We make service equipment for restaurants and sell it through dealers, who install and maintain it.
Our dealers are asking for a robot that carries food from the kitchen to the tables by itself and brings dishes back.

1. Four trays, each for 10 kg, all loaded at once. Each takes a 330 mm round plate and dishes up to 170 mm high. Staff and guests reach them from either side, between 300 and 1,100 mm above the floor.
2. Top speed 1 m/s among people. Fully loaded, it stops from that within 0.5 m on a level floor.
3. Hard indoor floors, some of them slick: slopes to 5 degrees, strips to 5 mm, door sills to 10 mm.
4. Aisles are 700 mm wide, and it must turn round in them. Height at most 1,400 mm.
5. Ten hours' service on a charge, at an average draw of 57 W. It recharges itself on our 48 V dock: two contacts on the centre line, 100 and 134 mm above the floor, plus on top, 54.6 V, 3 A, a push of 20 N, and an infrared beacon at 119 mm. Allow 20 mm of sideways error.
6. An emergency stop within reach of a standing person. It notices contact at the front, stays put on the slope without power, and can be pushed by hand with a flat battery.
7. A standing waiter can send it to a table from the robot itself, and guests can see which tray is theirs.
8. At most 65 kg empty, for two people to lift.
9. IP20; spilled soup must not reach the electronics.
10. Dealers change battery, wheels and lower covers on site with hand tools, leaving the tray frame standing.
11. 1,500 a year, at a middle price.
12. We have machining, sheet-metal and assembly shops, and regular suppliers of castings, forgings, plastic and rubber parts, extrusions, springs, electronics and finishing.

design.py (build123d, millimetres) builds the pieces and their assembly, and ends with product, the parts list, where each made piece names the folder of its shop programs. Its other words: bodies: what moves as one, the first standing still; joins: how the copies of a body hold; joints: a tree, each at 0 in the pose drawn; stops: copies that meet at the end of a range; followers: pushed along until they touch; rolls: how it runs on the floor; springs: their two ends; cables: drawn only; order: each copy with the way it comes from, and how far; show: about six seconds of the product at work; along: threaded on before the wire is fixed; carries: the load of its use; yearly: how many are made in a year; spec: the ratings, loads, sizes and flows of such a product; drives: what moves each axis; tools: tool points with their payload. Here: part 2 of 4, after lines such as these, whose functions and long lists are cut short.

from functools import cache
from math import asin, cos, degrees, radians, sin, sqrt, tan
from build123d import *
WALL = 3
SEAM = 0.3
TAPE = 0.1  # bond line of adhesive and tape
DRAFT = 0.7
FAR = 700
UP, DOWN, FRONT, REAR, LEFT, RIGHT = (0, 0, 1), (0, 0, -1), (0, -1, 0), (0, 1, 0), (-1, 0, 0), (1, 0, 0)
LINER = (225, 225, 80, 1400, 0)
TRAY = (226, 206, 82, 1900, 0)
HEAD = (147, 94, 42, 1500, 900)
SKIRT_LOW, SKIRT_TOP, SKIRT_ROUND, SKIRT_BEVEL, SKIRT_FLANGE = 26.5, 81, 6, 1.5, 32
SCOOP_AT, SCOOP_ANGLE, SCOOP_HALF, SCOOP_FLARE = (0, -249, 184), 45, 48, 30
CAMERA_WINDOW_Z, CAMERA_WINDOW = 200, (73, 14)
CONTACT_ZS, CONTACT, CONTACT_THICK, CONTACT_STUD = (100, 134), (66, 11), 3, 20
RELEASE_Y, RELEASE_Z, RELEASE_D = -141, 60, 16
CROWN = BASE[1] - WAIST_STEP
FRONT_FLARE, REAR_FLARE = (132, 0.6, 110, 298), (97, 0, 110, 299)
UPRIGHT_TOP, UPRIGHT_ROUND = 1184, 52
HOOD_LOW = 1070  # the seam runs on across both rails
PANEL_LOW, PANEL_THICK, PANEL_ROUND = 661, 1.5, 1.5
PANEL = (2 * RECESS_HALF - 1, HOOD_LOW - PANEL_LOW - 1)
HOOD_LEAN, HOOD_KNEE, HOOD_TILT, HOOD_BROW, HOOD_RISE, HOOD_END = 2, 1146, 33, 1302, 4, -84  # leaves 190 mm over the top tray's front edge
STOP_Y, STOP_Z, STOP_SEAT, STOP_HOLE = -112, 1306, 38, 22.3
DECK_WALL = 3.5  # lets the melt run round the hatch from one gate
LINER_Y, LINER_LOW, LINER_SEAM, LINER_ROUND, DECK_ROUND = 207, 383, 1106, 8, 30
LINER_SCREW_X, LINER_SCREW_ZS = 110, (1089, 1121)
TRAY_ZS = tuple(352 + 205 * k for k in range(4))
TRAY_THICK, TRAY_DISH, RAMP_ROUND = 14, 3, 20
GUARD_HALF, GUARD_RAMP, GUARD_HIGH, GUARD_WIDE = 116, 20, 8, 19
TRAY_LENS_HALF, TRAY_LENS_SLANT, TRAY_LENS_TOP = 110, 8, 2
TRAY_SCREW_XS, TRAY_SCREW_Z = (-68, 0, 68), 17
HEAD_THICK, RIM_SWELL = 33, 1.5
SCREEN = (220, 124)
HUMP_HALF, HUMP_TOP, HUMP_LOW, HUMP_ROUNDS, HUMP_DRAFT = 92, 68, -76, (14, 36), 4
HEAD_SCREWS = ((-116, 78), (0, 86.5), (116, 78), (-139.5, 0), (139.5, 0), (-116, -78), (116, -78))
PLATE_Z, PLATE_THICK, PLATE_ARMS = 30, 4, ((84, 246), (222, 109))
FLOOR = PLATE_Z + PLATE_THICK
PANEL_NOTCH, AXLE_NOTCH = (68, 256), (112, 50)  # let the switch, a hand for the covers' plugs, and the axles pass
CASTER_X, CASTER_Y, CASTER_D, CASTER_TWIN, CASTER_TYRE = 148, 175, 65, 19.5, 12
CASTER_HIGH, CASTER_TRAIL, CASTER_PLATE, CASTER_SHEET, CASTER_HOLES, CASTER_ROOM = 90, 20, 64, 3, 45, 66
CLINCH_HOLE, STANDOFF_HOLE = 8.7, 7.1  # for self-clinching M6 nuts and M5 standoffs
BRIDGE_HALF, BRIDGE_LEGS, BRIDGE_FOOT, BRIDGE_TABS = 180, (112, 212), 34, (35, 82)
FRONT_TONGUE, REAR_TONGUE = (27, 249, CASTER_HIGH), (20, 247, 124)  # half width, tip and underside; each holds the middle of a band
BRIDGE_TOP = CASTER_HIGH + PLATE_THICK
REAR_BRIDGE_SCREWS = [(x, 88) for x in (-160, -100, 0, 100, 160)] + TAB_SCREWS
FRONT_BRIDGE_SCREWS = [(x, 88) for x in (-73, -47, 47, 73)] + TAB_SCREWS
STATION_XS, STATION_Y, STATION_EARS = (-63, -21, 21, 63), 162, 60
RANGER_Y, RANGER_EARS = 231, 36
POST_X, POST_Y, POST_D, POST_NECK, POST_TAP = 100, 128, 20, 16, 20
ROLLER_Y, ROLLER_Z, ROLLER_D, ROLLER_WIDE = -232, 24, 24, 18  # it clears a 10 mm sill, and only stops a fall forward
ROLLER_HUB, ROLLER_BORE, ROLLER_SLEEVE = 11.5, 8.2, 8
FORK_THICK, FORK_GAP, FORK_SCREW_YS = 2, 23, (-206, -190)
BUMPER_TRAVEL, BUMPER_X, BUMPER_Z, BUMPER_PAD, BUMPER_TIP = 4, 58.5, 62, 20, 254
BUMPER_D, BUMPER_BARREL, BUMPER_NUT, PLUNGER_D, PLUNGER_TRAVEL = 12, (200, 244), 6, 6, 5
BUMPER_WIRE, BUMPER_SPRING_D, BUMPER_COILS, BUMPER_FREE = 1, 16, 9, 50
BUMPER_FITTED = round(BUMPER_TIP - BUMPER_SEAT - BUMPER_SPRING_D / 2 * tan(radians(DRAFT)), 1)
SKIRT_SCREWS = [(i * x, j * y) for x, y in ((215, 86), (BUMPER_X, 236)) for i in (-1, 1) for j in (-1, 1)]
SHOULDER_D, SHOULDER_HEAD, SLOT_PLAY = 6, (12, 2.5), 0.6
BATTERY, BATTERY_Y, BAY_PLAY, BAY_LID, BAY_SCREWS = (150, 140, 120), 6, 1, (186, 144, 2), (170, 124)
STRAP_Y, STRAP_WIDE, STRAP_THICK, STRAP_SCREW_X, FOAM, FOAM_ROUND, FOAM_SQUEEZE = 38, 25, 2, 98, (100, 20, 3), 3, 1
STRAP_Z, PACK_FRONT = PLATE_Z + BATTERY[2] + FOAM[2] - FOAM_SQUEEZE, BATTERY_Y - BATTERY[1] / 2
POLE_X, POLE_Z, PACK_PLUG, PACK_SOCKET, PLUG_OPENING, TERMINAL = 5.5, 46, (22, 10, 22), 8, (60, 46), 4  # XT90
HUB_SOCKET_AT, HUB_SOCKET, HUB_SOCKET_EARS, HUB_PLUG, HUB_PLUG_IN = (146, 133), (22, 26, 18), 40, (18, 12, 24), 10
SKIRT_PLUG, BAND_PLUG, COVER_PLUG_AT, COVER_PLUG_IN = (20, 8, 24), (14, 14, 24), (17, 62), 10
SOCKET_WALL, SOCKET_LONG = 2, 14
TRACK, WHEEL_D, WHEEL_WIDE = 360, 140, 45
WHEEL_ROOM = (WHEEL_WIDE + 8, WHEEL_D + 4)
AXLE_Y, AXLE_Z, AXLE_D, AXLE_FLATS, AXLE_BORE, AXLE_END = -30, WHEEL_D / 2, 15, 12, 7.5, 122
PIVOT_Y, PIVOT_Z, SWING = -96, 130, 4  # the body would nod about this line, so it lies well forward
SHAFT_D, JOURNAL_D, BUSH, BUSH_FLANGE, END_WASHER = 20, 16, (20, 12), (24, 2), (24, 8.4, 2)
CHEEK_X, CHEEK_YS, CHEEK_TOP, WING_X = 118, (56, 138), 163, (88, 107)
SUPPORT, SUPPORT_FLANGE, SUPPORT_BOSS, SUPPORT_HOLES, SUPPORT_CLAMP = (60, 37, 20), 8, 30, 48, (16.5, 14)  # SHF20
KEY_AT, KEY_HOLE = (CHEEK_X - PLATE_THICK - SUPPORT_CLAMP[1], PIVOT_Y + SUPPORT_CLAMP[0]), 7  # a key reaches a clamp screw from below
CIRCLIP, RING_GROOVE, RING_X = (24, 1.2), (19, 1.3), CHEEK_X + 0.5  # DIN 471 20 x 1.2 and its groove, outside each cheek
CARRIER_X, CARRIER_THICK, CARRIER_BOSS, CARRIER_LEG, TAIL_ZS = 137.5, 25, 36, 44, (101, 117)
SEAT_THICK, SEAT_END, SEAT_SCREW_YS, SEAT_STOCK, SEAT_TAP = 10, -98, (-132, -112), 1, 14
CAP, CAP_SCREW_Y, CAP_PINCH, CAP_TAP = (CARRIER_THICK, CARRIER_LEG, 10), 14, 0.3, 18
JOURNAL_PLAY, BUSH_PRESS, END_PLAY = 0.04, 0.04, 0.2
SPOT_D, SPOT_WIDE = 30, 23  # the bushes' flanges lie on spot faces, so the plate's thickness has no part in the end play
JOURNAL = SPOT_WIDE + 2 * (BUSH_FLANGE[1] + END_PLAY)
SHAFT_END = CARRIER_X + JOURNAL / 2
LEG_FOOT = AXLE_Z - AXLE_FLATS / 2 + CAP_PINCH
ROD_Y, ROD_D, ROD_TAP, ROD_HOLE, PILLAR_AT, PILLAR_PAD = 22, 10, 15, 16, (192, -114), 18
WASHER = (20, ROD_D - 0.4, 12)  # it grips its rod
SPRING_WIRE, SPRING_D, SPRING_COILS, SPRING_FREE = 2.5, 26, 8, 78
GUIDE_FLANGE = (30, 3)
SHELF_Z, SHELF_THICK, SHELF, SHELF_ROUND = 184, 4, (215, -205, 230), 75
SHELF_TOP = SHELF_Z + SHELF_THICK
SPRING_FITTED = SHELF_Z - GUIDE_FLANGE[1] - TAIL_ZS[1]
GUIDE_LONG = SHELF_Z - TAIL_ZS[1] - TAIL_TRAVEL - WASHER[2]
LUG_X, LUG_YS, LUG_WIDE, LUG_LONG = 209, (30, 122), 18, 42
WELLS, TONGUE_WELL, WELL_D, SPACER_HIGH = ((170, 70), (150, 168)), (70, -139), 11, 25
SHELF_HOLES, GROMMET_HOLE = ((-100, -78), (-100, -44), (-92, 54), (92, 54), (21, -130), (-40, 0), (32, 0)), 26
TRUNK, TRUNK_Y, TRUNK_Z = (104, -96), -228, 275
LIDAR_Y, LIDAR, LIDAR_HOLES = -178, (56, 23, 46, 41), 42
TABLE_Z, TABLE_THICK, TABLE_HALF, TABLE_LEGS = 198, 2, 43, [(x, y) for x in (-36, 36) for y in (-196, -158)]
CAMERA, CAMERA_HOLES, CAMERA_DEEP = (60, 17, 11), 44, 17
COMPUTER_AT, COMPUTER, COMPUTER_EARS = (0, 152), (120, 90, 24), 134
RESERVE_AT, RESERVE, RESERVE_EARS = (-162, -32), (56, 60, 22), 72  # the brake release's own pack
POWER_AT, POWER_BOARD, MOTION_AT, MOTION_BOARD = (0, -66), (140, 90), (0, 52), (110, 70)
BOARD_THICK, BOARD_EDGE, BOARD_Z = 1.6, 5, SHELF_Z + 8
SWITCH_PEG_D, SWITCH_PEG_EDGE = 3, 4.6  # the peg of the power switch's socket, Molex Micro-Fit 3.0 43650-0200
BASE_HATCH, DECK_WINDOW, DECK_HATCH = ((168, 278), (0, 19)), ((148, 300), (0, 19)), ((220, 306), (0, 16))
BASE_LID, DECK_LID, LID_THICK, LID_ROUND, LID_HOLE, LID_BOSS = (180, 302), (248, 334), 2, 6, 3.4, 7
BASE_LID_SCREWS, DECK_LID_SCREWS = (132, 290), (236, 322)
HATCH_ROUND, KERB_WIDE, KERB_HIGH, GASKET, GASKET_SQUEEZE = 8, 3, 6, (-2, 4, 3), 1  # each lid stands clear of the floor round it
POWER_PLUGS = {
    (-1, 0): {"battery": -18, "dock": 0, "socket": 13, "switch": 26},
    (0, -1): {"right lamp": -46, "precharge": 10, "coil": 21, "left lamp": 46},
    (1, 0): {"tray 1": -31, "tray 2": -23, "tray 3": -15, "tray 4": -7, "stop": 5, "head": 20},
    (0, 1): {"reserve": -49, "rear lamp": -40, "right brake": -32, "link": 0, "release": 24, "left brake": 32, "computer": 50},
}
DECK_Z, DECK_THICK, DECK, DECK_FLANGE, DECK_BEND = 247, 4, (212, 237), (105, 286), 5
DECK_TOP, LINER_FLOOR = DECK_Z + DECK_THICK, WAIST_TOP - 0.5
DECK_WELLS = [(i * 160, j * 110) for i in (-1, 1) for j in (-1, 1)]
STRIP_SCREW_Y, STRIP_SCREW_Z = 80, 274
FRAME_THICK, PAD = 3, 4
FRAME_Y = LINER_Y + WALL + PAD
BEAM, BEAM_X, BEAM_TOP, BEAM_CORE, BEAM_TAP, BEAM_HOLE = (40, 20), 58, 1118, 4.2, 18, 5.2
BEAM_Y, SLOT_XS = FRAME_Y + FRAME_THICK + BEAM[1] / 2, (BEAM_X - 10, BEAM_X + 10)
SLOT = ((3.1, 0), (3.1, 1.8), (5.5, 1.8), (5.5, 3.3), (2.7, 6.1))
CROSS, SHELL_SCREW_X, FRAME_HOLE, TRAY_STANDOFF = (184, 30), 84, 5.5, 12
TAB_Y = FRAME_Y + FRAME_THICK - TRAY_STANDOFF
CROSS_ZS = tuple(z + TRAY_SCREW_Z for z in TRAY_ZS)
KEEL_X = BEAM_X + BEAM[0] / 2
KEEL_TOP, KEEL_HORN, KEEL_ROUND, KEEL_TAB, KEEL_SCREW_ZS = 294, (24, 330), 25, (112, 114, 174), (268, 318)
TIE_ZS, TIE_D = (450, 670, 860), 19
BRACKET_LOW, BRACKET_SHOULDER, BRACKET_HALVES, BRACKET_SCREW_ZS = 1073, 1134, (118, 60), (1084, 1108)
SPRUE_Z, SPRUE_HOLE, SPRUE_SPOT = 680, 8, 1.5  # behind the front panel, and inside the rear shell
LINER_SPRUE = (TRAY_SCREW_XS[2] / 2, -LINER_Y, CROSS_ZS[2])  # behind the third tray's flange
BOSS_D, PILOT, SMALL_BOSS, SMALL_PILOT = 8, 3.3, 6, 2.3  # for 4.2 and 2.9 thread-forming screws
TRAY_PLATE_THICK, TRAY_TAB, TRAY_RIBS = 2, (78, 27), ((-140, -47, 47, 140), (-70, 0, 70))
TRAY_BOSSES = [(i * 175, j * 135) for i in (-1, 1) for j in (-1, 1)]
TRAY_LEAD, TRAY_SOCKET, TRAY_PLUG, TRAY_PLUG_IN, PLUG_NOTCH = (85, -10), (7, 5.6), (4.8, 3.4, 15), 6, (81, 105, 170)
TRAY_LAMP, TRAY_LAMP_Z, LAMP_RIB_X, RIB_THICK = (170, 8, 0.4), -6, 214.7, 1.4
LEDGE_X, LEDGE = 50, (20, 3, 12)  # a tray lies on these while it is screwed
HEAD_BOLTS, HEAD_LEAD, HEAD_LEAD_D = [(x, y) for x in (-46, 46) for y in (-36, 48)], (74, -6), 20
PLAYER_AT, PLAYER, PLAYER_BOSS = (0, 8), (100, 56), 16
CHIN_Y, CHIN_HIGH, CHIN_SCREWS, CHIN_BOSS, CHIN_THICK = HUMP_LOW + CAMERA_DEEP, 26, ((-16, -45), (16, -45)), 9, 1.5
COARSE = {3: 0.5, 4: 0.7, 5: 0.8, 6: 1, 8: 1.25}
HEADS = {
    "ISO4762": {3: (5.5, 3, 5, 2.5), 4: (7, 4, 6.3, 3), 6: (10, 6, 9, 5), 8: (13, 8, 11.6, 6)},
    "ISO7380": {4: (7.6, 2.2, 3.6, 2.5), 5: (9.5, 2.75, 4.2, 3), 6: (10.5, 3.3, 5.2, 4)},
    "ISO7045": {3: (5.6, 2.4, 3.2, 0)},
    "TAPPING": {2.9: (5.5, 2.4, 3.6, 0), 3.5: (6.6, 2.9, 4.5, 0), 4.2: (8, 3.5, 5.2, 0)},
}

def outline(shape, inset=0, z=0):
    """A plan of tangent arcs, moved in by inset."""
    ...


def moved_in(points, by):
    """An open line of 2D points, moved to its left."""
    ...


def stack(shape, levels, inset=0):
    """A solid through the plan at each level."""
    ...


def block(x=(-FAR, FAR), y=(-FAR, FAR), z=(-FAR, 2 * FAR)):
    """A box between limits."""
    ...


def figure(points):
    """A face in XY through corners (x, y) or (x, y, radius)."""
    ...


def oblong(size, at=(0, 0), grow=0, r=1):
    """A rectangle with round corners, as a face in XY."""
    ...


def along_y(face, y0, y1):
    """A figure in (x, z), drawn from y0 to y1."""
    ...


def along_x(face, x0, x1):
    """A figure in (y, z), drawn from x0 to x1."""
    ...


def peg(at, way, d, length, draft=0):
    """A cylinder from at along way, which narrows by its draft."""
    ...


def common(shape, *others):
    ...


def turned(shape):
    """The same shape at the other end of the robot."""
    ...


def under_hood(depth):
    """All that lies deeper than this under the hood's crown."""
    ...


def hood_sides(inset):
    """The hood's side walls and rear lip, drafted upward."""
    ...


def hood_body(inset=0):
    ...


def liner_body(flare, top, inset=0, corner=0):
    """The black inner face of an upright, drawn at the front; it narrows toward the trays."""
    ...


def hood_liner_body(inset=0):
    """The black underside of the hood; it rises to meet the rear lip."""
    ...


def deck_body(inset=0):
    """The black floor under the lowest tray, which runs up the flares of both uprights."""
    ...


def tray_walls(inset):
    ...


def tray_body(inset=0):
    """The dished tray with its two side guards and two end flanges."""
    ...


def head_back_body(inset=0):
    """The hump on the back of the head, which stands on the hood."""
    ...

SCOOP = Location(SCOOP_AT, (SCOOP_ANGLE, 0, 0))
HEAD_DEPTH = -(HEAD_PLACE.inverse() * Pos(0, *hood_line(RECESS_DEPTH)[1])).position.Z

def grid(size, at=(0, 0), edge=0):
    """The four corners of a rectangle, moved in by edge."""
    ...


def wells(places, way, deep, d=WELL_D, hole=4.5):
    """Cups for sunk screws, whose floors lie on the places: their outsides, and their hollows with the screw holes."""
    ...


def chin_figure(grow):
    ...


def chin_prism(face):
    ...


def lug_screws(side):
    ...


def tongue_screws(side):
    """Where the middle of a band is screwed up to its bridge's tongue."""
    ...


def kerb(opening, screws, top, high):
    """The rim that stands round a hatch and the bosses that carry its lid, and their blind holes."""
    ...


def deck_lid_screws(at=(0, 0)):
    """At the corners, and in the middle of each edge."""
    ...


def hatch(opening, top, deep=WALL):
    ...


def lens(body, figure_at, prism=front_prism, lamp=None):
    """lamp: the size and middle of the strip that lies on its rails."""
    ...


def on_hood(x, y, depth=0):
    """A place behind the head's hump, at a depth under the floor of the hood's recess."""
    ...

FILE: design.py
def hood_holes():
    return [(on_hood(*at), 5.5) for at in HEAD_BOLTS] + [(on_hood(*HEAD_LEAD), HEAD_LEAD_D)]


@cache
def hood_moulding():
    with BuildPart() as hood:
        add(hood_body() - hood_body(WALL))
        add(block(z=(HOOD_LOW, 2 * FAR)), mode=Mode.INTERSECT)
        add(under_hood(CROWN - LINER[1] - SEAM / 2), mode=Mode.SUBTRACT)
        with Locations((0, STOP_Y, STOP_Z)):  # IEC 60947 22 mm panel hole
            Hole(STOP_HOLE / 2, 8)
    return hood.part


def make_hood():
    with BuildPart() as hood:
        add(hood_moulding())
        for place, d in hood_holes():
            with Locations(place):
                Hole(d / 2, WALL + 1)
    return hood.part


def make_deck_liner():
    cups, hollows = wells([(x, y, DECK_TOP) for x, y in DECK_WELLS], (0, 0, 1), LINER_FLOOR - DECK_TOP)
    rim, pilots = kerb(DECK_HATCH, deck_lid_screws(DECK_HATCH[1]), LINER_FLOOR, KERB_HIGH - GASKET[2] + GASKET_SQUEEZE)
    with BuildPart() as deck:
        add(deck_body() - deck_body(DECK_WALL))
        add(stack(LINER, ((290, SEAM / 2), (LINER_LOW - SEAM, 1.2))), mode=Mode.INTERSECT)
        add(along_y(tongue(SEAM), -FAR, FAR), mode=Mode.SUBTRACT)
        add(cups + rim)
        add([*hollows, *pilots, hatch(DECK_HATCH, LINER_FLOOR, DECK_WALL)], mode=Mode.SUBTRACT)
    return deck.part


def lid(size, screws, hole=LID_HOLE, thick=LID_THICK):
    with BuildPart() as sheet:
        with BuildSketch():
            RectangleRounded(*size, LID_ROUND)
            with Locations(*screws):
                Circle(hole / 2, mode=Mode.SUBTRACT)
        extrude(amount=thick)
    return sheet.part


def make_base_lid():
    return lid(BASE_LID, grid(BASE_LID_SCREWS))


def make_deck_lid():
    return lid(DECK_LID, deck_lid_screws())


def make_deck_gasket():
    with BuildPart() as gasket:
        with BuildSketch():
            add(oblong(DECK_HATCH[0], grow=GASKET[1], r=HATCH_ROUND))
            add(oblong(DECK_HATCH[0], grow=GASKET[0], r=HATCH_ROUND), mode=Mode.SUBTRACT)
        extrude(amount=GASKET[2])
    return gasket.part


def tongue(grow=0):
    """The end of a liner that reaches down behind the lowest tray, in (x, z)."""
    x, z = TRAY_LEAD[0] + 6 + grow, TRAY_ZS[0] - TRAY_THICK - LEDGE[1] - 1 - grow
    return figure([(-x, z, 2 + grow), (x, z, 2 + grow), (x + 1, 400), (-x - 1, 400)])


def liner_wells(z, deep=WALL + PAD):
    return wells([(x, -FRAME_Y, z) for x in (-LINER_SCREW_X, LINER_SCREW_X)], (0, 1, 0), deep, 9, 3.4)


def liner(flare, top, corner, cut):
    places = [(x, -FRAME_Y, z) for x in TRAY_SCREW_XS for z in CROSS_ZS]
    with BuildPart() as panel:
        add(liner_body(flare, top, 0, corner) - liner_body(flare, top, WALL, corner))
        add(block(y=(-LINER[1] + SEAM / 2, 0), z=(LINER_LOW, cut)), mode=Mode.INTERSECT)
        add(along_y(tongue(), -LINER_Y - WALL, -LINER_Y))
        with BuildSketch(Plane.XZ.offset(LINER_Y)):
            with Locations(*[(k * LEDGE_X, z - TRAY_THICK - LEDGE[1] / 2) for k in (-1, 1) for z in TRAY_ZS]):
                RectangleRounded(*LEDGE[:2], 1)
        extrude(amount=-LEDGE[2], taper=DRAFT)
        add([peg(at, (0, 1, 0), STANDOFF_HOLE + 5, PAD + 1, -1) for at in places])
        add([peg((x, -LINER_Y, z), REAR, STANDOFF_HOLE + 8, LINER_Y - TAB_Y, 45) for x, _, z in places])  # these lead a tray's tab in, and it clamps them
        add([peg(at, (0, 1, 0), STANDOFF_HOLE + 1.2, FRAME_Y - TAB_Y, 1) for at in places], mode=Mode.SUBTRACT)
    return panel.part


def front_liner_moulding():
    cups, hollows = liner_wells(LINER_SCREW_ZS[0])
    with BuildPart() as panel:
        add(liner(FRONT_FLARE, LINER_SEAM + 30, 0, LINER_SEAM - SEAM))
        add(block(z=(HOOD_LOW - 10, 2 * FAR)) - under_hood(CROWN - LINER[1] + SEAM / 2), mode=Mode.SUBTRACT)
        add(cups)
        add(hollows, mode=Mode.SUBTRACT)
        with BuildSketch(Plane.XZ.offset(LINER_Y)):  # the tray lights' sockets snap in
            with Locations(*[(TRAY_LEAD[0], z + TRAY_LEAD[1]) for z in TRAY_ZS]):
                RectangleRounded(*TRAY_SOCKET, 0.3)
        extrude(amount=WALL, mode=Mode.SUBTRACT)
    return panel.part


def rear_liner_moulding():
    return liner(REAR_FLARE, UPRIGHT_TOP, UPRIGHT_ROUND, 2 * FAR)


def sprue_drilled(moulding):
    with BuildPart() as panel:
        add(moulding)
        with Locations(Plane(LINER_SPRUE, z_dir=REAR)):
            Hole(SPRUE_HOLE / 2, WALL)
    return panel.part


def make_front_liner():
    return sprue_drilled(front_liner_moulding())


def make_rear_liner():
    return sprue_drilled(rear_liner_moulding())


def make_hood_liner():
    cups, hollows = liner_wells(LINER_SCREW_ZS[1], 15)
    with BuildPart() as panel:
        add(hood_liner_body() - hood_liner_body(WALL))
        add(under_hood(CROWN - LINER[1] + SEAM / 2), mode=Mode.INTERSECT)
        add(block(y=(-FAR, HOOD_END - 1), z=(LINER_SEAM, 2 * FAR)), mode=Mode.INTERSECT)
        add(hood_sides(-1), mode=Mode.INTERSECT)
        add([common(cup, hood_liner_body(1)) for cup in cups])
        add(hollows, mode=Mode.SUBTRACT)
    return panel.part


# ---- Trays


def tray_lens_figure(grow=0):
    x, low = TRAY_LENS_HALF + grow, -TRAY_THICK - 4 * (grow >= 0)
    slant = TRAY_LENS_SLANT * (-TRAY_THICK - low) / (TRAY_LENS_TOP + TRAY_THICK)
    return figure([(-x - slant, low), (x + slant, low), (x - TRAY_LENS_SLANT, TRAY_LENS_TOP + grow, 3), (TRAY_LENS_SLANT - x, TRAY_LENS_TOP + grow, 3)])


def tab_notch():
    """The opening in each end of a tray for its plate's tab and the plug, in (x, z)."""
    a, b, top = TRAY_LEAD[0] + 5, TRAY_TAB[0] + 1, TRAY_TAB[1] + 0.5
    right = [(a + 0.5, -20), (a, -TRAY_DISH - WALL), (b + 1, -TRAY_DISH - WALL), (b, top, 2)]
    return figure(right + [(-p[0], *p[1:]) for p in right[::-1]])


def rib_half(z):
    """Half the thickness of a tray's rib at this height."""
    return RIB_THICK / 2 + (z + TRAY_THICK - TRAY_PLATE_THICK) * tan(radians(DRAFT))


def rib(at, top):
    under = TRAY_PLATE_THICK - TRAY_THICK
    return figure([(at + k * rib_half(z), z) for k, z in ((-1, under), (1, under), (1, top), (-1, top))])


@cache
def tray_moulding():
    under, floor = -TRAY_THICK + TRAY_PLATE_THICK, -TRAY_DISH - WALL
    with BuildPart() as tray:
        add(tray_body() - tray_body(WALL))
        add(block(z=(-TRAY_THICK, FAR)), mode=Mode.INTERSECT)
        for k in (-1, 1):
            add(along_x(tray_lens_figure(), k * (TRAY[0] - 9), k * 250), mode=Mode.SUBTRACT)
            add(along_y(tab_notch(), k * (TRAY[1] - WALL - 2), k * 250), mode=Mode.SUBTRACT)
        add([along_y(rib(x, floor + 1), -160, 160) for x in TRAY_RIBS[0]] + [along_x(rib(y, floor + 1), -190, 190) for y in TRAY_RIBS[1]])
        add([along_y(rib(k * LAMP_RIB_X, GUARD_HIGH - WALL + 1), -TRAY_LAMP[0] / 2, TRAY_LAMP[0] / 2) for k in (-1, 1)])
        add([peg((*at, under), (0, 0, 1), SMALL_BOSS, floor - under + 1, -1) for at in TRAY_BOSSES])
        add([peg((*at, under), (0, 0, 1), SMALL_PILOT, floor - under + 0.5, 0.5) for at in TRAY_BOSSES], mode=Mode.SUBTRACT)
    return tray.part


def tray_holes():
    return [((x, k * (TRAY[1] - WALL - 3), TRAY_SCREW_Z), (0, -k, 0), 10.5, 14) for x in TRAY_SCREW_XS for k in (-1, 1)]


def make_tray():
    with BuildPart() as tray:
        add(tray_moulding())
        add([peg(*hole) for hole in tray_holes()], mode=Mode.SUBTRACT)
    return tray.part


def make_tray_lens():
    with BuildPart() as strip:
        add(along_x(tray_lens_figure(-TAPE), 200, 250))
        add(tray_walls(0), mode=Mode.INTERSECT)
        add(tray_walls(WALL - 0.5), mode=Mode.SUBTRACT)
    return strip.part


# ---- Head


def make_bezel():
    deep = HEAD_THICK - WALL
    with BuildPart() as bezel:
        add(stack(HEAD, ((-WALL, 0), (0, 0.2))))
        fillet(bezel.edges().group_by(Axis.Z)[-1], 2)
        add(Solid.make_loft([Pos(0, 0, z) * oblong(SCREEN, grow=grow).outer_wire() for z, grow in ((-WALL, 0), (0, 1.2))], ruled=True), mode=Mode.SUBTRACT)
        add([peg((*at, -deep), (0, 0, 1), 6.6, deep - 2, -0.6) for at in HEAD_SCREWS])
        add([peg((*at, -deep), (0, 0, 1), 2.8, deep - WALL, 0.5) for at in HEAD_SCREWS], mode=Mode.SUBTRACT)
    return bezel.part


def rim_body(inset=0):
    return stack(HEAD, ((WALL - HEAD_THICK, -RIM_SWELL), (-WALL, 0)), inset)


def make_head_rim():
    with BuildPart() as rim:
        add(rim_body())
        add(rim_body(WALL), mode=Mode.SUBTRACT)
    return rim.part


def make_head_back():
    floor, face = -HEAD_DEPTH + WALL, WALL - HEAD_THICK
    small = [(at, PLAYER_BOSS) for at in grid(PLAYER, PLAYER_AT, 5)] + [(at, CHIN_BOSS) for at in CHIN_SCREWS]
    with BuildPart() as back:
        add(stack(HEAD, ((-HEAD_THICK, 0.2), (face, 0))))
        fillet(back.edges().group_by(Axis.Z)[0], 2)
        add(common(head_back_body(), block(z=(-FAR, face - 1))))
        add(head_back_body(WALL), mode=Mode.SUBTRACT)
        with BuildSketch(Plane.XY.offset(face)):  # a lip pilots the rim
            add(Face(outline(HEAD, WALL - RIM_SWELL + 0.4), [outline(HEAD, WALL - RIM_SWELL + 2)]))
            with Locations(*HEAD_SCREWS):
                Rectangle(16, 16, mode=Mode.SUBTRACT)
        extrude(amount=2.5)
        add([peg((*at, floor + 9), (0, 0, -1), 11.5, 10, -1) for at in HEAD_BOLTS])
        add([peg((*at, floor + high), (0, 0, -1), SMALL_BOSS, high + 1, -0.6) for at, high in small])
        add([peg((*at, floor + high), (0, 0, -1), SMALL_PILOT, high, 0.5) for at, high in small], mode=Mode.SUBTRACT)
        add([peg((*at, -HEAD_DEPTH), (0, 0, 1), 6, 12, 0.5) for at in HEAD_BOLTS], mode=Mode.SUBTRACT)
        with Locations(*[(*at, face) for at in HEAD_SCREWS]):
            Hole(2, WALL)
        with Locations((*HEAD_LEAD, floor)):
            Hole(HEAD_LEAD_D / 2, WALL)
        add(common(chin_prism(chin_figure(0)), block(y=(-FAR, HUMP_LOW + 6))), mode=Mode.SUBTRACT)
    return back.part


def make_chin_window():
    return lens(head_back_body, chin_figure, chin_prism)




def folded(line, thick, r):
    """The section of a bent sheet: line is one face, and the metal lies to its left."""
    left = [(b[0] - a[0]) * (c[1] - b[1]) > (b[1] - a[1]) * (c[0] - b[0]) for a, b, c in zip(line, line[1:], line[2:])]
    face = lambda points, outer: [points[0], *((*p, r + thick * (turn == outer)) for p, turn in zip(points[1:], left)), points[-1]]
    return figure(face(line, True) + face(moved_in(line, thick), False)[::-1])


def bridge_screws():
    return [(-x, -y) for x, y in FRONT_BRIDGE_SCREWS] + REAR_BRIDGE_SCREWS


def rod_places():
    """Two rods carry the bogies' springs, and two stand free under the front of the equipment plate."""
    return [(k * x, y) for x, y in ((CARRIER_X, ROD_Y), PILLAR_AT) for k in (1, -1)]


def key_places():
    return [(k * KEY_AT[0], KEY_AT[1]) for k in (1, -1)]


def strap_screws():
    return grid((2 * STRAP_SCREW_X, 2 * STRAP_Y), (0, BATTERY_Y))


def make_bottom_plate():
    (ax, ay), (bx, by) = PLATE_ARMS
    rear = [(bx, by, 8), (ax, by, CASTER_X - ax - 6), (ax, ay, 8)]
    outer, inner, tip = PILLAR_AT[0] + PILLAR_PAD / 2, PILLAR_AT[0] - PILLAR_PAD / 2, PILLAR_PAD / 2 - PILLAR_AT[1]
    quarters = {1: rear, -1: [rear[0], (outer, by, 3), (outer, tip, 8), (inner, tip, 8), (inner, by, 3), *rear[1:]]}
    with BuildPart() as plate:
        with BuildSketch(Plane.XY.offset(PLATE_Z)):
            add(figure([(i * x, j * y, r) for i, j in ((1, 1), (-1, 1), (-1, -1), (1, -1)) for x, y, r in quarters[j][:: i * j]]))
            with Locations((0, BATTERY_Y)):
                RectangleRounded(BATTERY[0] + 2 * BAY_PLAY, BATTERY[1] + 2 * BAY_PLAY, 5, mode=Mode.SUBTRACT)
            with Locations((0, PACK_FRONT)):  # two fingers reach the pack's plug, which also passes with the pack
                RectangleRounded(PLUG_OPENING[0], 2 * PLUG_OPENING[1], 8, mode=Mode.SUBTRACT)
            with Locations((0, AXLE_Y)):
                with GridLocations(TRACK, 0, 2, 1):
                    RectangleRounded(*WHEEL_ROOM, 8, mode=Mode.SUBTRACT)
                with GridLocations(TRACK / 2 + AXLE_NOTCH[0], 0, 2, 1):
                    RectangleRounded(TRACK / 2 - AXLE_NOTCH[0], AXLE_NOTCH[1], 6, mode=Mode.SUBTRACT)
            with GridLocations(2 * LUG_X - 4, 2 * LUG_YS[0], 2, 2):  # a driver reaches the bands' screws
                SlotOverall(13, 9, mode=Mode.SUBTRACT)
            with Locations(*[(x, y - 2) for x, y, _ in tongue_screws(-1)]):
                SlotOverall(13, 9, rotation=90, mode=Mode.SUBTRACT)
            with Locations((0, ay)):
                RectangleRounded(*PANEL_NOTCH, 3, mode=Mode.SUBTRACT)
            with Locations((0, -ay)):
                RectangleRounded(FORK_GAP - 1, 2 * (ay + ROLLER_Y) + ROLLER_D + 4, 3, mode=Mode.SUBTRACT)
        extrude(amount=PLATE_THICK)
        taps = bridge_screws() + strap_screws() + grid(BAY_SCREWS, (0, BATTERY_Y)) + SKIRT_SCREWS + [(0, y) for y in FORK_SCREW_YS]
        for d, places in ((KEY_HOLE, key_places()), (6.6, rod_places()), (4, taps)):
            with Locations(*[(*at, FLOOR) for at in places]):
                Hole(d / 2)
    return plate.part


def caster_screws(side):
    return [at for x in (-CASTER_X, CASTER_X) for at in grid((CASTER_HOLES, CASTER_HOLES), (x, side * CASTER_Y))]


def station_screws(x):
    return [(x, STATION_Y + k * STATION_EARS / 2) for k in (-1, 1)]


def hub_socket_screws():
    return [(i * HUB_SOCKET_AT[0] + k * HUB_SOCKET_EARS / 2, HUB_SOCKET_AT[1]) for i in (1, -1) for k in (-1, 1)]


def bridge(side, inner_legs, screws, holes):
    """A bridge, drawn at the rear: its top from one side's corners, its legs with their feet, and its holes by diameter."""
    (inner, outer), edge = BRIDGE_LEGS, CASTER_Y + CASTER_PLATE / 2
    legs = [folded(line, PLATE_THICK, PLATE_THICK) for line in (
        [(inner - BRIDGE_FOOT, FLOOR), (inner, FLOOR), (inner, CASTER_HIGH), (inner + 10, CASTER_HIGH)],
        [(edge, CASTER_HIGH), (outer, CASTER_HIGH), (outer, FLOOR), (outer + BRIDGE_FOOT, FLOOR)])]
    with BuildPart() as part:
        with BuildSketch(Plane.XY.offset(CASTER_HIGH)):
            add(figure(side + [(-x, y, r) for x, y, r in side[::-1]]))
        extrude(amount=PLATE_THICK)
        add([along_x(legs[0], *xs) for xs in inner_legs] + [along_x(legs[1], k * BRIDGE_TABS[0], k * BRIDGE_TABS[1]) for k in (-1, 1)])
        with Locations(*[(*at, FLOOR + PLATE_THICK) for at in screws + [(x, y) for x, y in SKIRT_SCREWS if y > outer]]):
            Hole(2.25, PLATE_THICK)
        for d, places in {9: [(-POST_X, POST_Y), (POST_X, POST_Y)], **holes}.items():
            with Locations(*[(*at, BRIDGE_TOP) for at in places]):
                Hole(d / 2, PLATE_THICK)
    return part.part


def socket_hole(plug):
    return [v + 2 * SOCKET_WALL for v in plug[:2]]

def make_caster_bridge():
    """It carries the rear casters, the braking resistors, the sockets of hubs and covers, and on a raised tongue the rear band."""
    (half, tip, high), edge, riser = REAR_TONGUE, CASTER_Y + CASTER_PLATE / 2, BRIDGE_LEGS[1] + PLATE_THICK
    side = [(BRIDGE_HALF, BRIDGE_LEGS[0] + 10, 0), (BRIDGE_HALF, edge, 6)]
    taps = [at for x in STATION_XS[::3] for at in station_screws(x)] + hub_socket_screws()
    raised = along_x(folded([(edge, CASTER_HIGH), (riser, CASTER_HIGH), (riser, high), (tip, high)], PLATE_THICK, PLATE_THICK), -half, half)
    with BuildPart() as rear:
        add(bridge(side, [(-BRIDGE_HALF, BRIDGE_HALF)], REAR_BRIDGE_SCREWS, {CLINCH_HOLE: caster_screws(1), 4: taps}))
        add(raised.fillet(4, raised.edges().filter_by(Axis.Z).group_by(Axis.Y)[-1]))
        add([peg(at, UP, 4, PLATE_THICK) for at in tongue_screws(1)], mode=Mode.SUBTRACT)
        with BuildSketch(Plane.XZ.offset(-BRIDGE_LEGS[0])):
            for k, plug in ((-1, SKIRT_PLUG), (1, BAND_PLUG)):
                with Locations((k * COVER_PLUG_AT[0], COVER_PLUG_AT[1])):
                    RectangleRounded(*socket_hole(plug), 0.3)
        extrude(amount=PLATE_THICK, mode=Mode.SUBTRACT)
    return rear.part


def make_front_bridge():
    """It carries the drive rail and the bumper switches, between two cheeks the bogies' shaft, and on its tongue the range sensor and the front band."""
    (near, far), edge, (half, tip, _), root = CHEEK_YS, CASTER_Y + CASTER_PLATE / 2, FRONT_TONGUE, BRIDGE_LEGS[0] + 10
    side = [(WING_X[0], root, 2), (WING_X[0], near, 4), (WING_X[1], near, 0), (WING_X[1], edge, 6), (half, edge, 2), (half, tip, 4)]
    taps = [at for x in STATION_XS for at in station_screws(x)] + [(k * RANGER_EARS / 2, RANGER_Y) for k in (-1, 1)]
    holes = {4: taps + [(x, -y) for x, y, _ in tongue_screws(-1)], KEY_HOLE: [(x, -y) for x, y in key_places()]}
    cheek = along_y(folded([(WING_X[1], CASTER_HIGH), (CHEEK_X, CASTER_HIGH), (CHEEK_X, CHEEK_TOP)], PLATE_THICK, PLATE_THICK), near, far)
    cheek = cheek.fillet(8, cheek.edges().filter_by(Axis.X).group_by(Axis.Z)[-1])
    with BuildPart() as front:
        add(bridge(side, [(k * BRIDGE_TABS[0], k * BRIDGE_TABS[1]) for k in (-1, 1)], FRONT_BRIDGE_SCREWS, holes))
        add([cheek, cheek.mirror(Plane.YZ)])
        add([peg((k * BUMPER_X, BRIDGE_LEGS[1], BUMPER_Z), REAR, BUMPER_D + 0.5, PLATE_THICK) for k in (-1, 1)], mode=Mode.SUBTRACT)
        add([peg((-FAR, -PIVOT_Y, PIVOT_Z + k * SUPPORT_HOLES / 2), RIGHT, 6.6 if k else SHAFT_D + 0.5, 2 * FAR) for k in (-1, 0, 1)], mode=Mode.SUBTRACT)
    return front.part


def tapped_ends(profile, d, deep):
    """A turned bar, drilled and tapped at both ends."""
    long, core, point = profile[-1][1], (d - COARSE[d]) / 2, (d - COARSE[d]) / 2 * tan(radians(31))
    hole = [(0, deep + 4 + point), (core, deep + 4), (core, deep), (d / 2, deep), (d / 2, 0)]
    with BuildPart() as bar:
        with BuildSketch(Plane.XZ):
            Polygon(*hole, *profile, *[(r, long - z) for r, z in hole[::-1]], align=None)
        revolve(axis=Axis.Z)
    return bar.part


def make_body_post():
    r, neck, shoulder, long = POST_D / 2, POST_NECK / 2, SHELF_Z - BRIDGE_TOP, DECK_Z - BRIDGE_TOP
    return tapped_ends([(r - 0.5, 0), (r, 0.5), (r, shoulder), (neck, shoulder), (neck, long - 0.5), (neck - 0.5, long)], 8, POST_TAP)


def make_guide_rod():
    r, long = ROD_D / 2, SHELF_Z - FLOOR
    return tapped_ends([(r - 0.5, 0), (r, 0.5), (r, long - 0.5), (r - 0.5, long)], 6, ROD_TAP)


def make_pivot_shaft():
    """Its shoulders and end washers hold the bogies' bushes between them, and a circlip outside each cheek locates it."""
    r, neck, long = SHAFT_D / 2, (JOURNAL_D - JOURNAL_PLAY) / 2, 2 * SHAFT_END
    floor, near, far = RING_GROOVE[0] / 2, SHAFT_END - RING_X - RING_GROOVE[1], SHAFT_END - RING_X
    end = [(neck - 1, 0), (neck, 1), (neck, JOURNAL), (r - 0.5, JOURNAL), (r, JOURNAL + 0.5), (r, near), (floor, near), (floor, far), (r, far)]
    return tapped_ends(end + [(x, long - z) for x, z in end[::-1]], 8, POST_TAP)


def make_spring_guide():
    r, bore = WASHER[0] / 2, ROD_D / 2 + 0.25
    with BuildPart() as guide:
        with BuildSketch(Plane.XZ):
            Polygon((bore, 0), (bore, -GUIDE_LONG), (r - 1, -GUIDE_LONG), (r, 1 - GUIDE_LONG), (r, -GUIDE_FLANGE[1]), (GUIDE_FLANGE[0] / 2, -GUIDE_FLANGE[1]),
                (GUIDE_FLANGE[0] / 2, 0), align=None)
        revolve(axis=Axis.Z)
    return guide.part


def ring(outer, bore, high, z=0):
    with BuildPart() as part:
        with BuildSketch(Plane.XY.offset(z)):
            Circle(outer / 2)
            Circle(bore / 2, mode=Mode.SUBTRACT)
        extrude(amount=high)
    return part.part


def make_spring():
    return ring(SPRING_D, SPRING_D - 2 * SPRING_WIRE, SPRING_FITTED)


def make_bumper_spring():
    return ring(BUMPER_SPRING_D, BUMPER_SPRING_D - 2 * BUMPER_WIRE, BUMPER_FITTED)


def make_stop_washer():
    return ring(*WASHER)


def carrier_blank():
    """A bogie as cut from plate: nose, pivot boss, leg and tail, with stock under the nose and the leg."""
    nose, low, (under, over), end = CASTER_PLATE / 2 - CASTER_Y, CASTER_HIGH + SEAT_THICK - SEAT_STOCK, TAIL_ZS, ROD_Y + SPRING_D / 2 + 3
    top, foot, front, rear = PIVOT_Z + CARRIER_BOSS / 2, LEG_FOOT - SEAT_STOCK, AXLE_Y - CARRIER_LEG / 2, AXLE_Y + CARRIER_LEG / 2
    side = [(nose, low, 1), (front, low, 20), (front, foot, 1), (rear, foot, 1), (rear, under, 10), (end, under, 2), (end, over, 2), (rear, over, 30),
        (PIVOT_Y + CARRIER_BOSS / 2, top, 30), (PIVOT_Y - CARRIER_BOSS / 2, top, 30), (nose, over + 4, 4)]
    with BuildPart() as blank:
        with BuildSketch(Plane.YZ):
            add(figure(side))
        extrude(amount=CARRIER_THICK / 2, both=True)
    return blank.part


def blind_tap(at, d, deep):
    """A tapped hole that runs up from a place."""
    return peg(at, UP, d, deep) + peg(at, UP, d - COARSE[d], deep + 4)


def make_wheel_carrier():
    """The axle goes into its slot from below; the caster's seat lies under the nose, against a shoulder."""
    seat = CASTER_HIGH + SEAT_THICK
    with BuildPart() as carrier:
        add(carrier_blank())
        add([block(y=(-FAR, SEAT_END), z=(0, seat)), block(z=(0, LEG_FOOT))], mode=Mode.SUBTRACT)
        add(block(y=(AXLE_Y - AXLE_D / 2 - 0.1, AXLE_Y + AXLE_D / 2 + 0.1), z=(0, AXLE_Z + AXLE_FLATS / 2)), mode=Mode.SUBTRACT)
        add([blind_tap((0, AXLE_Y + k * CAP_SCREW_Y, LEG_FOOT), 6, CAP_TAP) for k in (-1, 1)], mode=Mode.SUBTRACT)
        add([blind_tap((0, y, seat), 8, SEAT_TAP) for y in SEAT_SCREW_YS], mode=Mode.SUBTRACT)
        with Locations((0, ROD_Y, TAIL_ZS[1])):
            Hole(ROD_HOLE / 2)
        with Locations(*[Plane((k * SPOT_WIDE / 2, PIVOT_Y, PIVOT_Z), z_dir=(k, 0, 0)) for k in (-1, 1)]):
            Cylinder(SPOT_D / 2, CARRIER_THICK - SPOT_WIDE, align=(Align.CENTER, Align.CENTER, Align.MIN), mode=Mode.SUBTRACT)
            CounterSinkHole(BUSH[0] / 2, BUSH[0] / 2 + 0.5, SPOT_WIDE, 90)
    return carrier.part


def make_caster_seat():
    """Drawn for the left bogie; turned over, it fits the right one."""
    (inner, outer), (front, rear) = ([c + k * CASTER_PLATE / 2 for k in (-1, 1)] for c in (CASTER_X, -CASTER_Y))
    near, far = (CARRIER_X + k * CARRIER_THICK / 2 for k in (-1, 1))
    with BuildPart() as seat:
        with BuildSketch():
            add(figure([(inner, front, 7), (outer, front, 7), (outer, rear, 7), (far, SEAT_END, 3), (near, SEAT_END, 3), (near, rear, 2), (inner, rear, 4)]))
            for d, places in ((6, caster_screws(-1)[4:]), (9, [(CARRIER_X, y) for y in SEAT_SCREW_YS])):
                with Locations(*places):
                    Circle(d / 2, mode=Mode.SUBTRACT)
        extrude(amount=SEAT_THICK / 2, both=True)
    return seat.part


def make_axle_cap():
    with BuildPart() as cap:
        with BuildSketch():
            RectangleRounded(*CAP[:2], 4)
            with GridLocations(0, 2 * CAP_SCREW_Y, 1, 2):
                Circle(3.3, mode=Mode.SUBTRACT)
        extrude(amount=CAP[2])
    return cap.part


def make_battery_strap():
    x, end = BATTERY[0] / 2 + BAY_PLAY, STRAP_SCREW_X + 9
    section = folded([(-end, FLOOR), (-x, FLOOR), (-x, STRAP_Z), (x, STRAP_Z), (x, FLOOR), (end, FLOOR)], STRAP_THICK, STRAP_THICK)
    with BuildPart() as strap:
        add(along_y(section, -STRAP_WIDE / 2, STRAP_WIDE / 2))
        with Locations((-STRAP_SCREW_X, 0, STRAP_Z), (STRAP_SCREW_X, 0, STRAP_Z)):
            Hole(2.25)
    return strap.part


def make_battery_pad():
    with BuildPart() as pad:
        with BuildSketch():
            RectangleRounded(*FOAM[:2], FOAM_ROUND)
        extrude(amount=FOAM[2])
    return pad.part


def make_battery_lid():
    return lid(BAY_LID[:2], grid(BAY_SCREWS), 4.5, BAY_LID[2])


def make_roller_fork():
    """Its arms lie against the bottom plate, which takes the roller's load."""
    x, low, root = FORK_GAP / 2 + FORK_THICK, ROLLER_Z - 7, PLATE_Z - 2 * FORK_THICK
    y0, y1 = FORK_SCREW_YS[0] - 8, FORK_SCREW_YS[1] + 8
    with BuildPart() as fork:
        add(along_y(folded([(x, low), (x, PLATE_Z), (-x, PLATE_Z), (-x, low)], FORK_THICK, FORK_THICK), y0, y1))
        arm = figure([(y0, low), (y0, root), (y0 - 4, root), (y0 - 4, PLATE_Z, 1), (ROLLER_Y - 9, PLATE_Z, 2), (ROLLER_Y - 9, low, 4)])
        add([along_x(arm, k * FORK_GAP / 2, k * x) for k in (-1, 1)])
        add(peg((-x, ROLLER_Y, ROLLER_Z), (1, 0, 0), 5.3, 2 * x), mode=Mode.SUBTRACT)
        with Locations(*[(0, y, PLATE_Z) for y in FORK_SCREW_YS]):
            Hole(2.25)
    return fork.part


def make_nose_roller():
    hub, half, r = FORK_GAP / 2 - 0.3, ROLLER_WIDE / 2, ROLLER_D / 2
    side = [(ROLLER_BORE / 2, hub), (ROLLER_HUB / 2, hub), (ROLLER_HUB / 2, half), (r - 1, half), (r, half - 1)]
    with BuildPart() as roller:
        with BuildSketch(Plane.XZ):
            Polygon(*[(x, -z) for x, z in side], *side[::-1], align=None)
        revolve(axis=Axis.Z)
    return roller.part


def board_screws():
    return grid(POWER_BOARD, POWER_AT, BOARD_EDGE) + grid(MOTION_BOARD, MOTION_AT, BOARD_EDGE)


def well_screws(side):
    return [(i * x, side * y) for i in (-1, 1) for x, y in WELLS + (TONGUE_WELL,) * (side > 0)]


def computer_screws():
    return [(COMPUTER_AT[0] + k * COMPUTER_EARS / 2, COMPUTER_AT[1]) for k in (-1, 1)]


def reserve_screws():
    return [(RESERVE_AT[0] + k * RESERVE_EARS / 2, RESERVE_AT[1]) for k in (-1, 1)]


def make_equipment_plate():
    half, front, rear = SHELF
    taps = lug_screws(-1) + lug_screws(1) + well_screws(-1) + well_screws(1) + computer_screws() + reserve_screws()
    with BuildPart() as plate:
        with BuildSketch(Plane.XY.offset(SHELF_Z)):
            with Locations((0, (front + rear) / 2)):
                RectangleRounded(2 * half, rear - front, SHELF_ROUND)
        extrude(amount=SHELF_THICK)
        for d, places in ((POST_NECK + 0.5, grid((2 * POST_X, 2 * POST_Y))), (6.6, rod_places()), (GROMMET_HOLE, SHELF_HOLES),
            (4.2, board_screws() + TABLE_LEGS), (4, taps)):
            with Locations(*[(*at, SHELF_TOP) for at in places]):
                Hole(d / 2)
    return plate.part


def base_camera():
    """The back of the camera behind the scoop's window."""
    return SCOOP * Pos(0, (CAMERA_WINDOW_Z - SCOOP_AT[2]) / sin(radians(SCOOP_ANGLE)), -CAMERA_DEEP)


def make_lidar_table():
    top, back, centre = TABLE_Z + TABLE_THICK, LIDAR_Y + LIDAR[0] / 2, base_camera().position
    corner, tip = centre.Y + (top - centre.Z) / tan(radians(SCOOP_ANGLE)), (base_camera() * Pos(0, -CAMERA[1] / 2, 0)).position
    with BuildPart() as table:
        with BuildSketch(Plane.XY.offset(TABLE_Z)):
            with Locations((0, LIDAR_Y)):
                RectangleRounded(2 * TABLE_HALF, LIDAR[0], 4)
        extrude(amount=TABLE_THICK)
        add(along_x(folded([(back, top), (corner, top), (tip.Y, tip.Z)], TABLE_THICK, TABLE_THICK), -CAMERA[0] / 2, CAMERA[0] / 2))
        with Locations(*[(*at, top) for at in TABLE_LEGS + grid((LIDAR_HOLES, LIDAR_HOLES), (0, LIDAR_Y))]):
            Hole(1.7, TABLE_THICK)
        with Locations(*[base_camera() * Pos(k * CAMERA_HOLES / 2, 0, 0) for k in (-1, 1)]):
            Hole(1.7, TABLE_THICK)
    return table.part


def beam_screws():
    return [(i * x, j * BEAM_Y) for j in (-1, 1) for i in (-1, 1) for x in SLOT_XS]


def make_upper_deck():
    edge = DECK[0] - DECK_THICK - DECK_BEND - 2
    with BuildPart() as deck:
        with BuildSketch(Plane.XY.offset(DECK_Z)):
            RectangleRounded(2 * edge, 2 * DECK[1], 76)
        extrude(amount=DECK_THICK)
        flange = along_y(folded([(edge, DECK_Z), (DECK[0], DECK_Z), (DECK[0], DECK_FLANGE[1])], DECK_THICK, DECK_BEND), -DECK_FLANGE[0], DECK_FLANGE[0])
        add([flange, turned(flange)])
        add(hatch(DECK_WINDOW, DECK_TOP, DECK_THICK), mode=Mode.SUBTRACT)
        for d, places in ((9, grid((2 * POST_X, 2 * POST_Y))), (5.5, beam_screws()), (GROMMET_HOLE, [TRUNK]), (4, DECK_WELLS)):
            with Locations(*[(*at, DECK_TOP) for at in places]):
                Hole(d / 2, DECK_THICK)
        add([peg((-FAR, y, STRIP_SCREW_Z), (1, 0, 0), 4.5, 2 * FAR) for y in (-STRIP_SCREW_Y, STRIP_SCREW_Y)], mode=Mode.SUBTRACT)
    return deck.part


def beam_section():
    """20 x 40 profile with six slots, two screw ports and a hollow between them."""
    slot = [*SLOT, *((-x, y) for x, y in SLOT[::-1])]
    w, h = BEAM[0] / 2, BEAM[1] / 2
    half = [*((x - at, y - h) for at in (h, -h) for x, y in slot[::-1]), (w - 1, -h), (w, 1 - h), *((w - y, x) for x, y in slot[::-1]), (w, h - 1), (w - 1, h)]
    hollow = [(2.6, -8), (2.6, -6), (6, -2.4), (6, 2.4), (2.6, 6), (2.6, 8)]
    return half + [(-x, -y) for x, y in half], hollow + [(-x, -y) for x, y in hollow]


def beam_holes():
    """Places (x, z) in the slots' floors that take the frame screws' tips, and so set the heights of cross plates and head bracket."""
    return [(x - BEAM_X, z - DECK_TOP) for x, levels in zip(SLOT_XS, (CROSS_ZS, BRACKET_SCREW_ZS)) for z in levels]


def make_beam():
    with BuildPart() as beam:
        with BuildSketch():
            Polygon(*beam_section()[0], align=None)
            Polygon(*beam_section()[1], align=None, mode=Mode.SUBTRACT)
            with GridLocations(BEAM[1], 0, 2, 1):
                Circle(BEAM_CORE / 2, mode=Mode.SUBTRACT)
        extrude(amount=BEAM_TOP - DECK_TOP)
        with GridLocations(BEAM[1], 0, 2, 1):
            Hole(2.5, BEAM_TAP)
        add([peg((x, -BEAM[1] / 2, z), REAR, BEAM_HOLE, BEAM[1]) for x, z in beam_holes()], mode=Mode.SUBTRACT)
    return beam.part


def make_cross_plate():
    with BuildPart() as plate:
        with BuildSketch():
            RectangleRounded(*CROSS, 4)
            for d, xs in ((FRAME_HOLE, (-SHELL_SCREW_X, -SLOT_XS[0], SLOT_XS[0], SHELL_SCREW_X)), (STANDOFF_HOLE, TRAY_SCREW_XS)):
                with Locations(*[(x, 0) for x in xs]):
                    Circle(d / 2, mode=Mode.SUBTRACT)
        extrude(amount=FRAME_THICK)
    return plate.part


def make_keel():
    """It carries a front and a rear beam on its horns, and stands on two posts by its tabs."""
    end, low, (wide, top), (tip, y0, y1) = BEAM_Y + BEAM[1] / 2, DECK_TOP + 2 * FRAME_THICK, KEEL_HORN, KEEL_TAB
    side = [(end, low, 3), (end, top, 4), (end - wide, top, 4), (end - wide, KEEL_TOP, KEEL_ROUND)]
    tab = folded([(KEEL_X, low + 5), (KEEL_X, DECK_TOP), (tip, DECK_TOP)], FRAME_THICK, FRAME_THICK)
    with BuildPart() as keel:
        add(along_x(figure(side + [(-y, z, r) for y, z, r in side[::-1]]), KEEL_X, KEEL_X + FRAME_THICK))
        add([along_y(tab, k * y0, k * y1) for k in (-1, 1)])
        add([peg((KEEL_X, k * BEAM_Y, z), (1, 0, 0), 5.5, FRAME_THICK) for k in (-1, 1) for z in KEEL_SCREW_ZS], mode=Mode.SUBTRACT)
        with Locations((POST_X, -POST_Y, DECK_TOP), (POST_X, POST_Y, DECK_TOP)):
            Hole(4.5)
    return keel.part


def bracket_screws():
    return [(k * SLOT_XS[1], z) for k in (-1, 1) for z in BRACKET_SCREW_ZS]


def liner_screws():
    return [(k * LINER_SCREW_X, z) for z in LINER_SCREW_ZS for k in (-1, 1)]


def make_head_bracket():
    back, (wide, narrow), tip = -FRAME_Y - FRAME_THICK, BRACKET_HALVES, on_hood(0, HEAD_BOLTS[1][1] + 12, WALL).position
    knee = tip.Z - (tip.Y - back) / tan(radians(HOOD_TILT))
    with BuildPart() as bracket:
        add(along_x(folded([(tip.Y, tip.Z), (back, knee), (back, BRACKET_LOW)], FRAME_THICK, FRAME_THICK), -narrow, narrow))
        side = [(wide, BRACKET_LOW, 4), (wide, BRACKET_SHOULDER, 4), (narrow, BRACKET_SHOULDER, 8), (narrow, BRACKET_SHOULDER + 12, 0)]
        add(along_y(figure(side + [(-x, z, r) for x, z, r in side[::-1]]), back, -FRAME_Y))
        for d, places in ((FRAME_HOLE, bracket_screws()), (3, liner_screws())):
            add([peg((x, back, z), (0, 1, 0), d, FRAME_THICK) for x, z in places], mode=Mode.SUBTRACT)
        with Locations(*[on_hood(*at, WALL) for at in HEAD_BOLTS]):
            Hole(2.75, FRAME_THICK)
    return bracket.part


def make_tray_plate():
    """Its tabs slide down between the cones of the liners, and spring by the half millimetre that bending leaves."""
    t, (half, top) = TRAY_PLATE_THICK, TRAY_TAB
    edge = TAB_Y - 2 * t - 1
    with BuildPart() as plate:
        with BuildSketch(Plane.XY.offset(-TRAY_THICK)):
            add(Face(outline((TRAY[0] - WALL - 0.5, edge, TRAY[2] - 4, TRAY[3], 0))))
            with Locations(*TRAY_BOSSES):
                Circle(1.7, mode=Mode.SUBTRACT)
            with Locations((sum(PLUG_NOTCH[:2]) / 2, -edge)):  # the lamps' plug is reached from below
                RectangleRounded(PLUG_NOTCH[1] - PLUG_NOTCH[0], 2 * (edge - PLUG_NOTCH[2]), 5, mode=Mode.SUBTRACT)
        extrude(amount=t)
        tab = along_x(folded([(edge, -TRAY_THICK), (TAB_Y, -TRAY_THICK), (TAB_Y, top)], t, t), -half, half)
        tab = tab.fillet(4, tab.edges().filter_by(Axis.Y).group_by(Axis.Z)[-1])
        add([tab, turned(tab)])
        add([peg((x, -FAR, TRAY_SCREW_Z), (0, 1, 0), 5.8, 2 * FAR) for x in TRAY_SCREW_XS], mode=Mode.SUBTRACT)
    return plate.part


def chin_camera():
    """The back of the camera in the head's hump."""
    return Location((0, CHIN_Y, CHIN_HIGH - HEAD_DEPTH), (90, 0, 0))


def make_camera_bracket():
    low = -HEAD_DEPTH + WALL + CHIN_BOSS
    with BuildPart() as bracket:
        add(along_x(folded([(CHIN_Y, CHIN_HIGH - HEAD_DEPTH + CAMERA[1] / 2), (CHIN_Y, low), (CHIN_SCREWS[0][1] + 6, low)], CHIN_THICK, CHIN_THICK), -CAMERA[0] / 2,
            CAMERA[0] / 2))
        with Locations(*[(*at, low) for at in CHIN_SCREWS], *[chin_camera() * Pos(k * CAMERA_HOLES / 2, 0, 0) for k in (-1, 1)]):
            Hole(1.7, CHIN_THICK)
    return bracket.part


def make_charging_bar():
    with BuildPart() as bar:
        with BuildSketch():
            SlotOverall(*CONTACT)
            with GridLocations(2 * CONTACT_STUD, 0, 2, 1):
                Circle(1.5, mode=Mode.SUBTRACT)
        extrude(amount=CONTACT_THICK)
    return bar.part


def make_front_panel():
    with BuildPart() as panel:
        with BuildSketch():
            RectangleRounded(*PANEL, PANEL_ROUND)
        extrude(amount=PANEL_THICK)
    return panel.part


def circuit_board(size):
    with BuildPart() as board:
        with BuildSketch():
            RectangleRounded(*size, 3)
            with Locations(*grid(size, edge=BOARD_EDGE)):
                Circle(1.6, mode=Mode.SUBTRACT)
        extrude(amount=BOARD_THICK)
    return board.part


def make_power_board():
    with BuildPart() as board:
        add(circuit_board(POWER_BOARD))
        with Locations((SWITCH_PEG_EDGE - POWER_BOARD[0] / 2, POWER_PLUGS[-1, 0]["switch"])):
            Hole(SWITCH_PEG_D / 2)
    return board.part


def make_motion_board():
    return circuit_board(MOTION_BOARD)


# ---- Bought pieces


def lathed(profile):
    """A round piece from its half section in (radius, z)."""
    with BuildPart() as part:
        with BuildSketch(Plane.XZ):
            add(figure(profile))
        revolve(axis=Axis.Z)
    return part.part


@cache
def screw(name):
    """ISO 4762, ISO 7380, ISO 7045 and thread-forming screws by their names."""
    kind, size = name.split()
    d, long = map(float, size.lstrip("M").split("x"))
    head, high, top, key = HEADS[kind][d]
    tip = (0.1 * d, 0.8 * d) if kind == "TAPPING" else (0.38 * d, 0.12 * d)
    rim = high * {"ISO4762": 0.9, "ISO7380": 0.15}.get(kind, 0.5)
    with BuildPart() as part:
        add(lathed([(0, -long), (tip[0], -long), (d / 2, tip[1] - long), (d / 2, 0), (head / 2, 0), (head / 2, rim), (top / 2, high), (0, high)]))
        with BuildSketch(Plane.XY.offset(high)):
            if key:
                RegularPolygon(key / 2, 6, major_radius=False)
            else:
                Rectangle(0.9 * d, 0.22 * d)
                Rectangle(0.22 * d, 0.9 * d)
        extrude(amount=-0.55 * high, mode=Mode.SUBTRACT)
    return part.part


def nut(d, across, high):
    with BuildPart() as part:
        with BuildSketch():
            RegularPolygon(across / 2, 6, major_radius=False)
            Circle(d / 2, mode=Mode.SUBTRACT)
        extrude(amount=high)
    return part.part


def grommet(thick):
    """Its flange lies on z = 0, and its barb behind the panel."""
    r = GROMMET_HOLE / 2
    return lathed([(r - 2, -thick - 3), (r - 0.8, -thick - 3), (r + 0.7, -thick), (r, -thick), (r, 0), (r + 2, 0), (r + 2, 1.5), (r - 2, 1.5)])


def make_slot_nut():
    """Z runs into the slot, from the beam's face; a sprung ball in its tail keeps it where it is put."""
    side = [(2.9, 0.2), (2.9, SLOT[1][1]), (5, SLOT[1][1]), (5, 3.3), (3.2, 5.2)]
    with BuildPart() as part:
        add(along_y(figure(side + [(-x, z) for x, z in side[::-1]]), -5, 9))
        Hole(2.5)
        with Locations((0, 6, SLOT[-1][1] - 1.5)):
            Sphere(1.5)
    return part.part


def make_tie_block():
    """A saddle on a beam's side slot, with its tie round the trunk; z = 0 is at its screw."""
    with BuildPart() as tie:
        add(along_x(oblong((12, 22), (-BEAM_Y, 4), r=2), KEEL_X, KEEL_X + FRAME_THICK))
        add(block((KEEL_X, TRUNK[0] - TIE_D / 2), (TRUNK_Y - 3, TRUNK_Y + 3), (7, 13)))
        with Locations((TRUNK[0], TRUNK_Y, 10)):
            Cylinder(TIE_D / 2 + 1, 5)
            Hole(TIE_D / 2)
        add(peg((KEEL_X, -BEAM_Y, 0), (1, 0, 0), 5.5, FRAME_THICK), mode=Mode.SUBTRACT)
    return tie.part


def make_clinch_nut():
    return lathed([(3, -0.9), (CLINCH_HOLE / 2, -0.9), (CLINCH_HOLE / 2, 0), (5.5, 0), (5.5, 4), (3, 4)])


def make_bumper_switch():
    """Z runs forward, from the robot's middle."""
    (back, front), r, stem = BUMPER_BARREL, BUMPER_D / 2, PLUNGER_D / 2 + 0.05
    floor = front - 6 - PLUNGER_TRAVEL
    return lathed([(0, back), (r, back), (r, front), (stem, front), (stem, front - 3), (stem + 1, front - 3), (stem + 1, floor), (0, floor)])


def make_bumper_plunger():
    front, r = BUMPER_BARREL[1], PLUNGER_D / 2
    return lathed([(0, front - 6), (r + 1, front - 6), (r + 1, front - 3), (r, front - 3), (r, BUMPER_TIP, 2), (0, BUMPER_TIP)])


def make_skirt_screw():
    (head, high), r, shoulder = SHOULDER_HEAD, SHOULDER_D / 2, SKIRT_LOW - PLATE_Z
    with BuildPart() as part:
        add(lathed([(0, shoulder - PLATE_THICK), (2, shoulder - PLATE_THICK), (2, shoulder), (r, shoulder), (r, 0), (head / 2, 0), (head / 2, high, 1), (0, high)]))
        with BuildSketch(Plane.XY.offset(high)):
            RegularPolygon(1.5, 6, major_radius=False)
        extrude(amount=-2, mode=Mode.SUBTRACT)
    return part.part


def make_release_button():
    r = RELEASE_D / 2
    return lathed([(0, -20), (r - 2, -20), (r - 2, -14), (r, -14), (r, 0), (r + 1, 0), (r + 1, 1), (r, 2), (r - 2, 2), (r - 2, 1.5), (0, 1.5)])


def make_shaft_support():
    """Its flange lies on z = 0, and y runs to the rear through the slit that its own screw closes."""
    wide, high, long = SUPPORT
    with BuildPart() as support:
        with BuildSketch():
            SlotOverall(wide, wide - SUPPORT_HOLES + 2)
            with GridLocations(SUPPORT_HOLES, 0, 2, 1):
                Circle(3.5, mode=Mode.SUBTRACT)
        extrude(amount=SUPPORT_FLANGE)
        with BuildSketch():
            Circle(SUPPORT_BOSS / 2)
            Rectangle(SHAFT_D, high - SUPPORT_BOSS / 2, align=(Align.CENTER, Align.MIN))
        extrude(amount=long)
        Hole(SHAFT_D / 2)
        add(block((-0.75, 0.75), (0, high)), mode=Mode.SUBTRACT)
        add([peg((-SHAFT_D / 2, *SUPPORT_CLAMP), *size) for size in ((RIGHT, 5, SHAFT_D), (LEFT, 8.5, 4))])
    return support.part
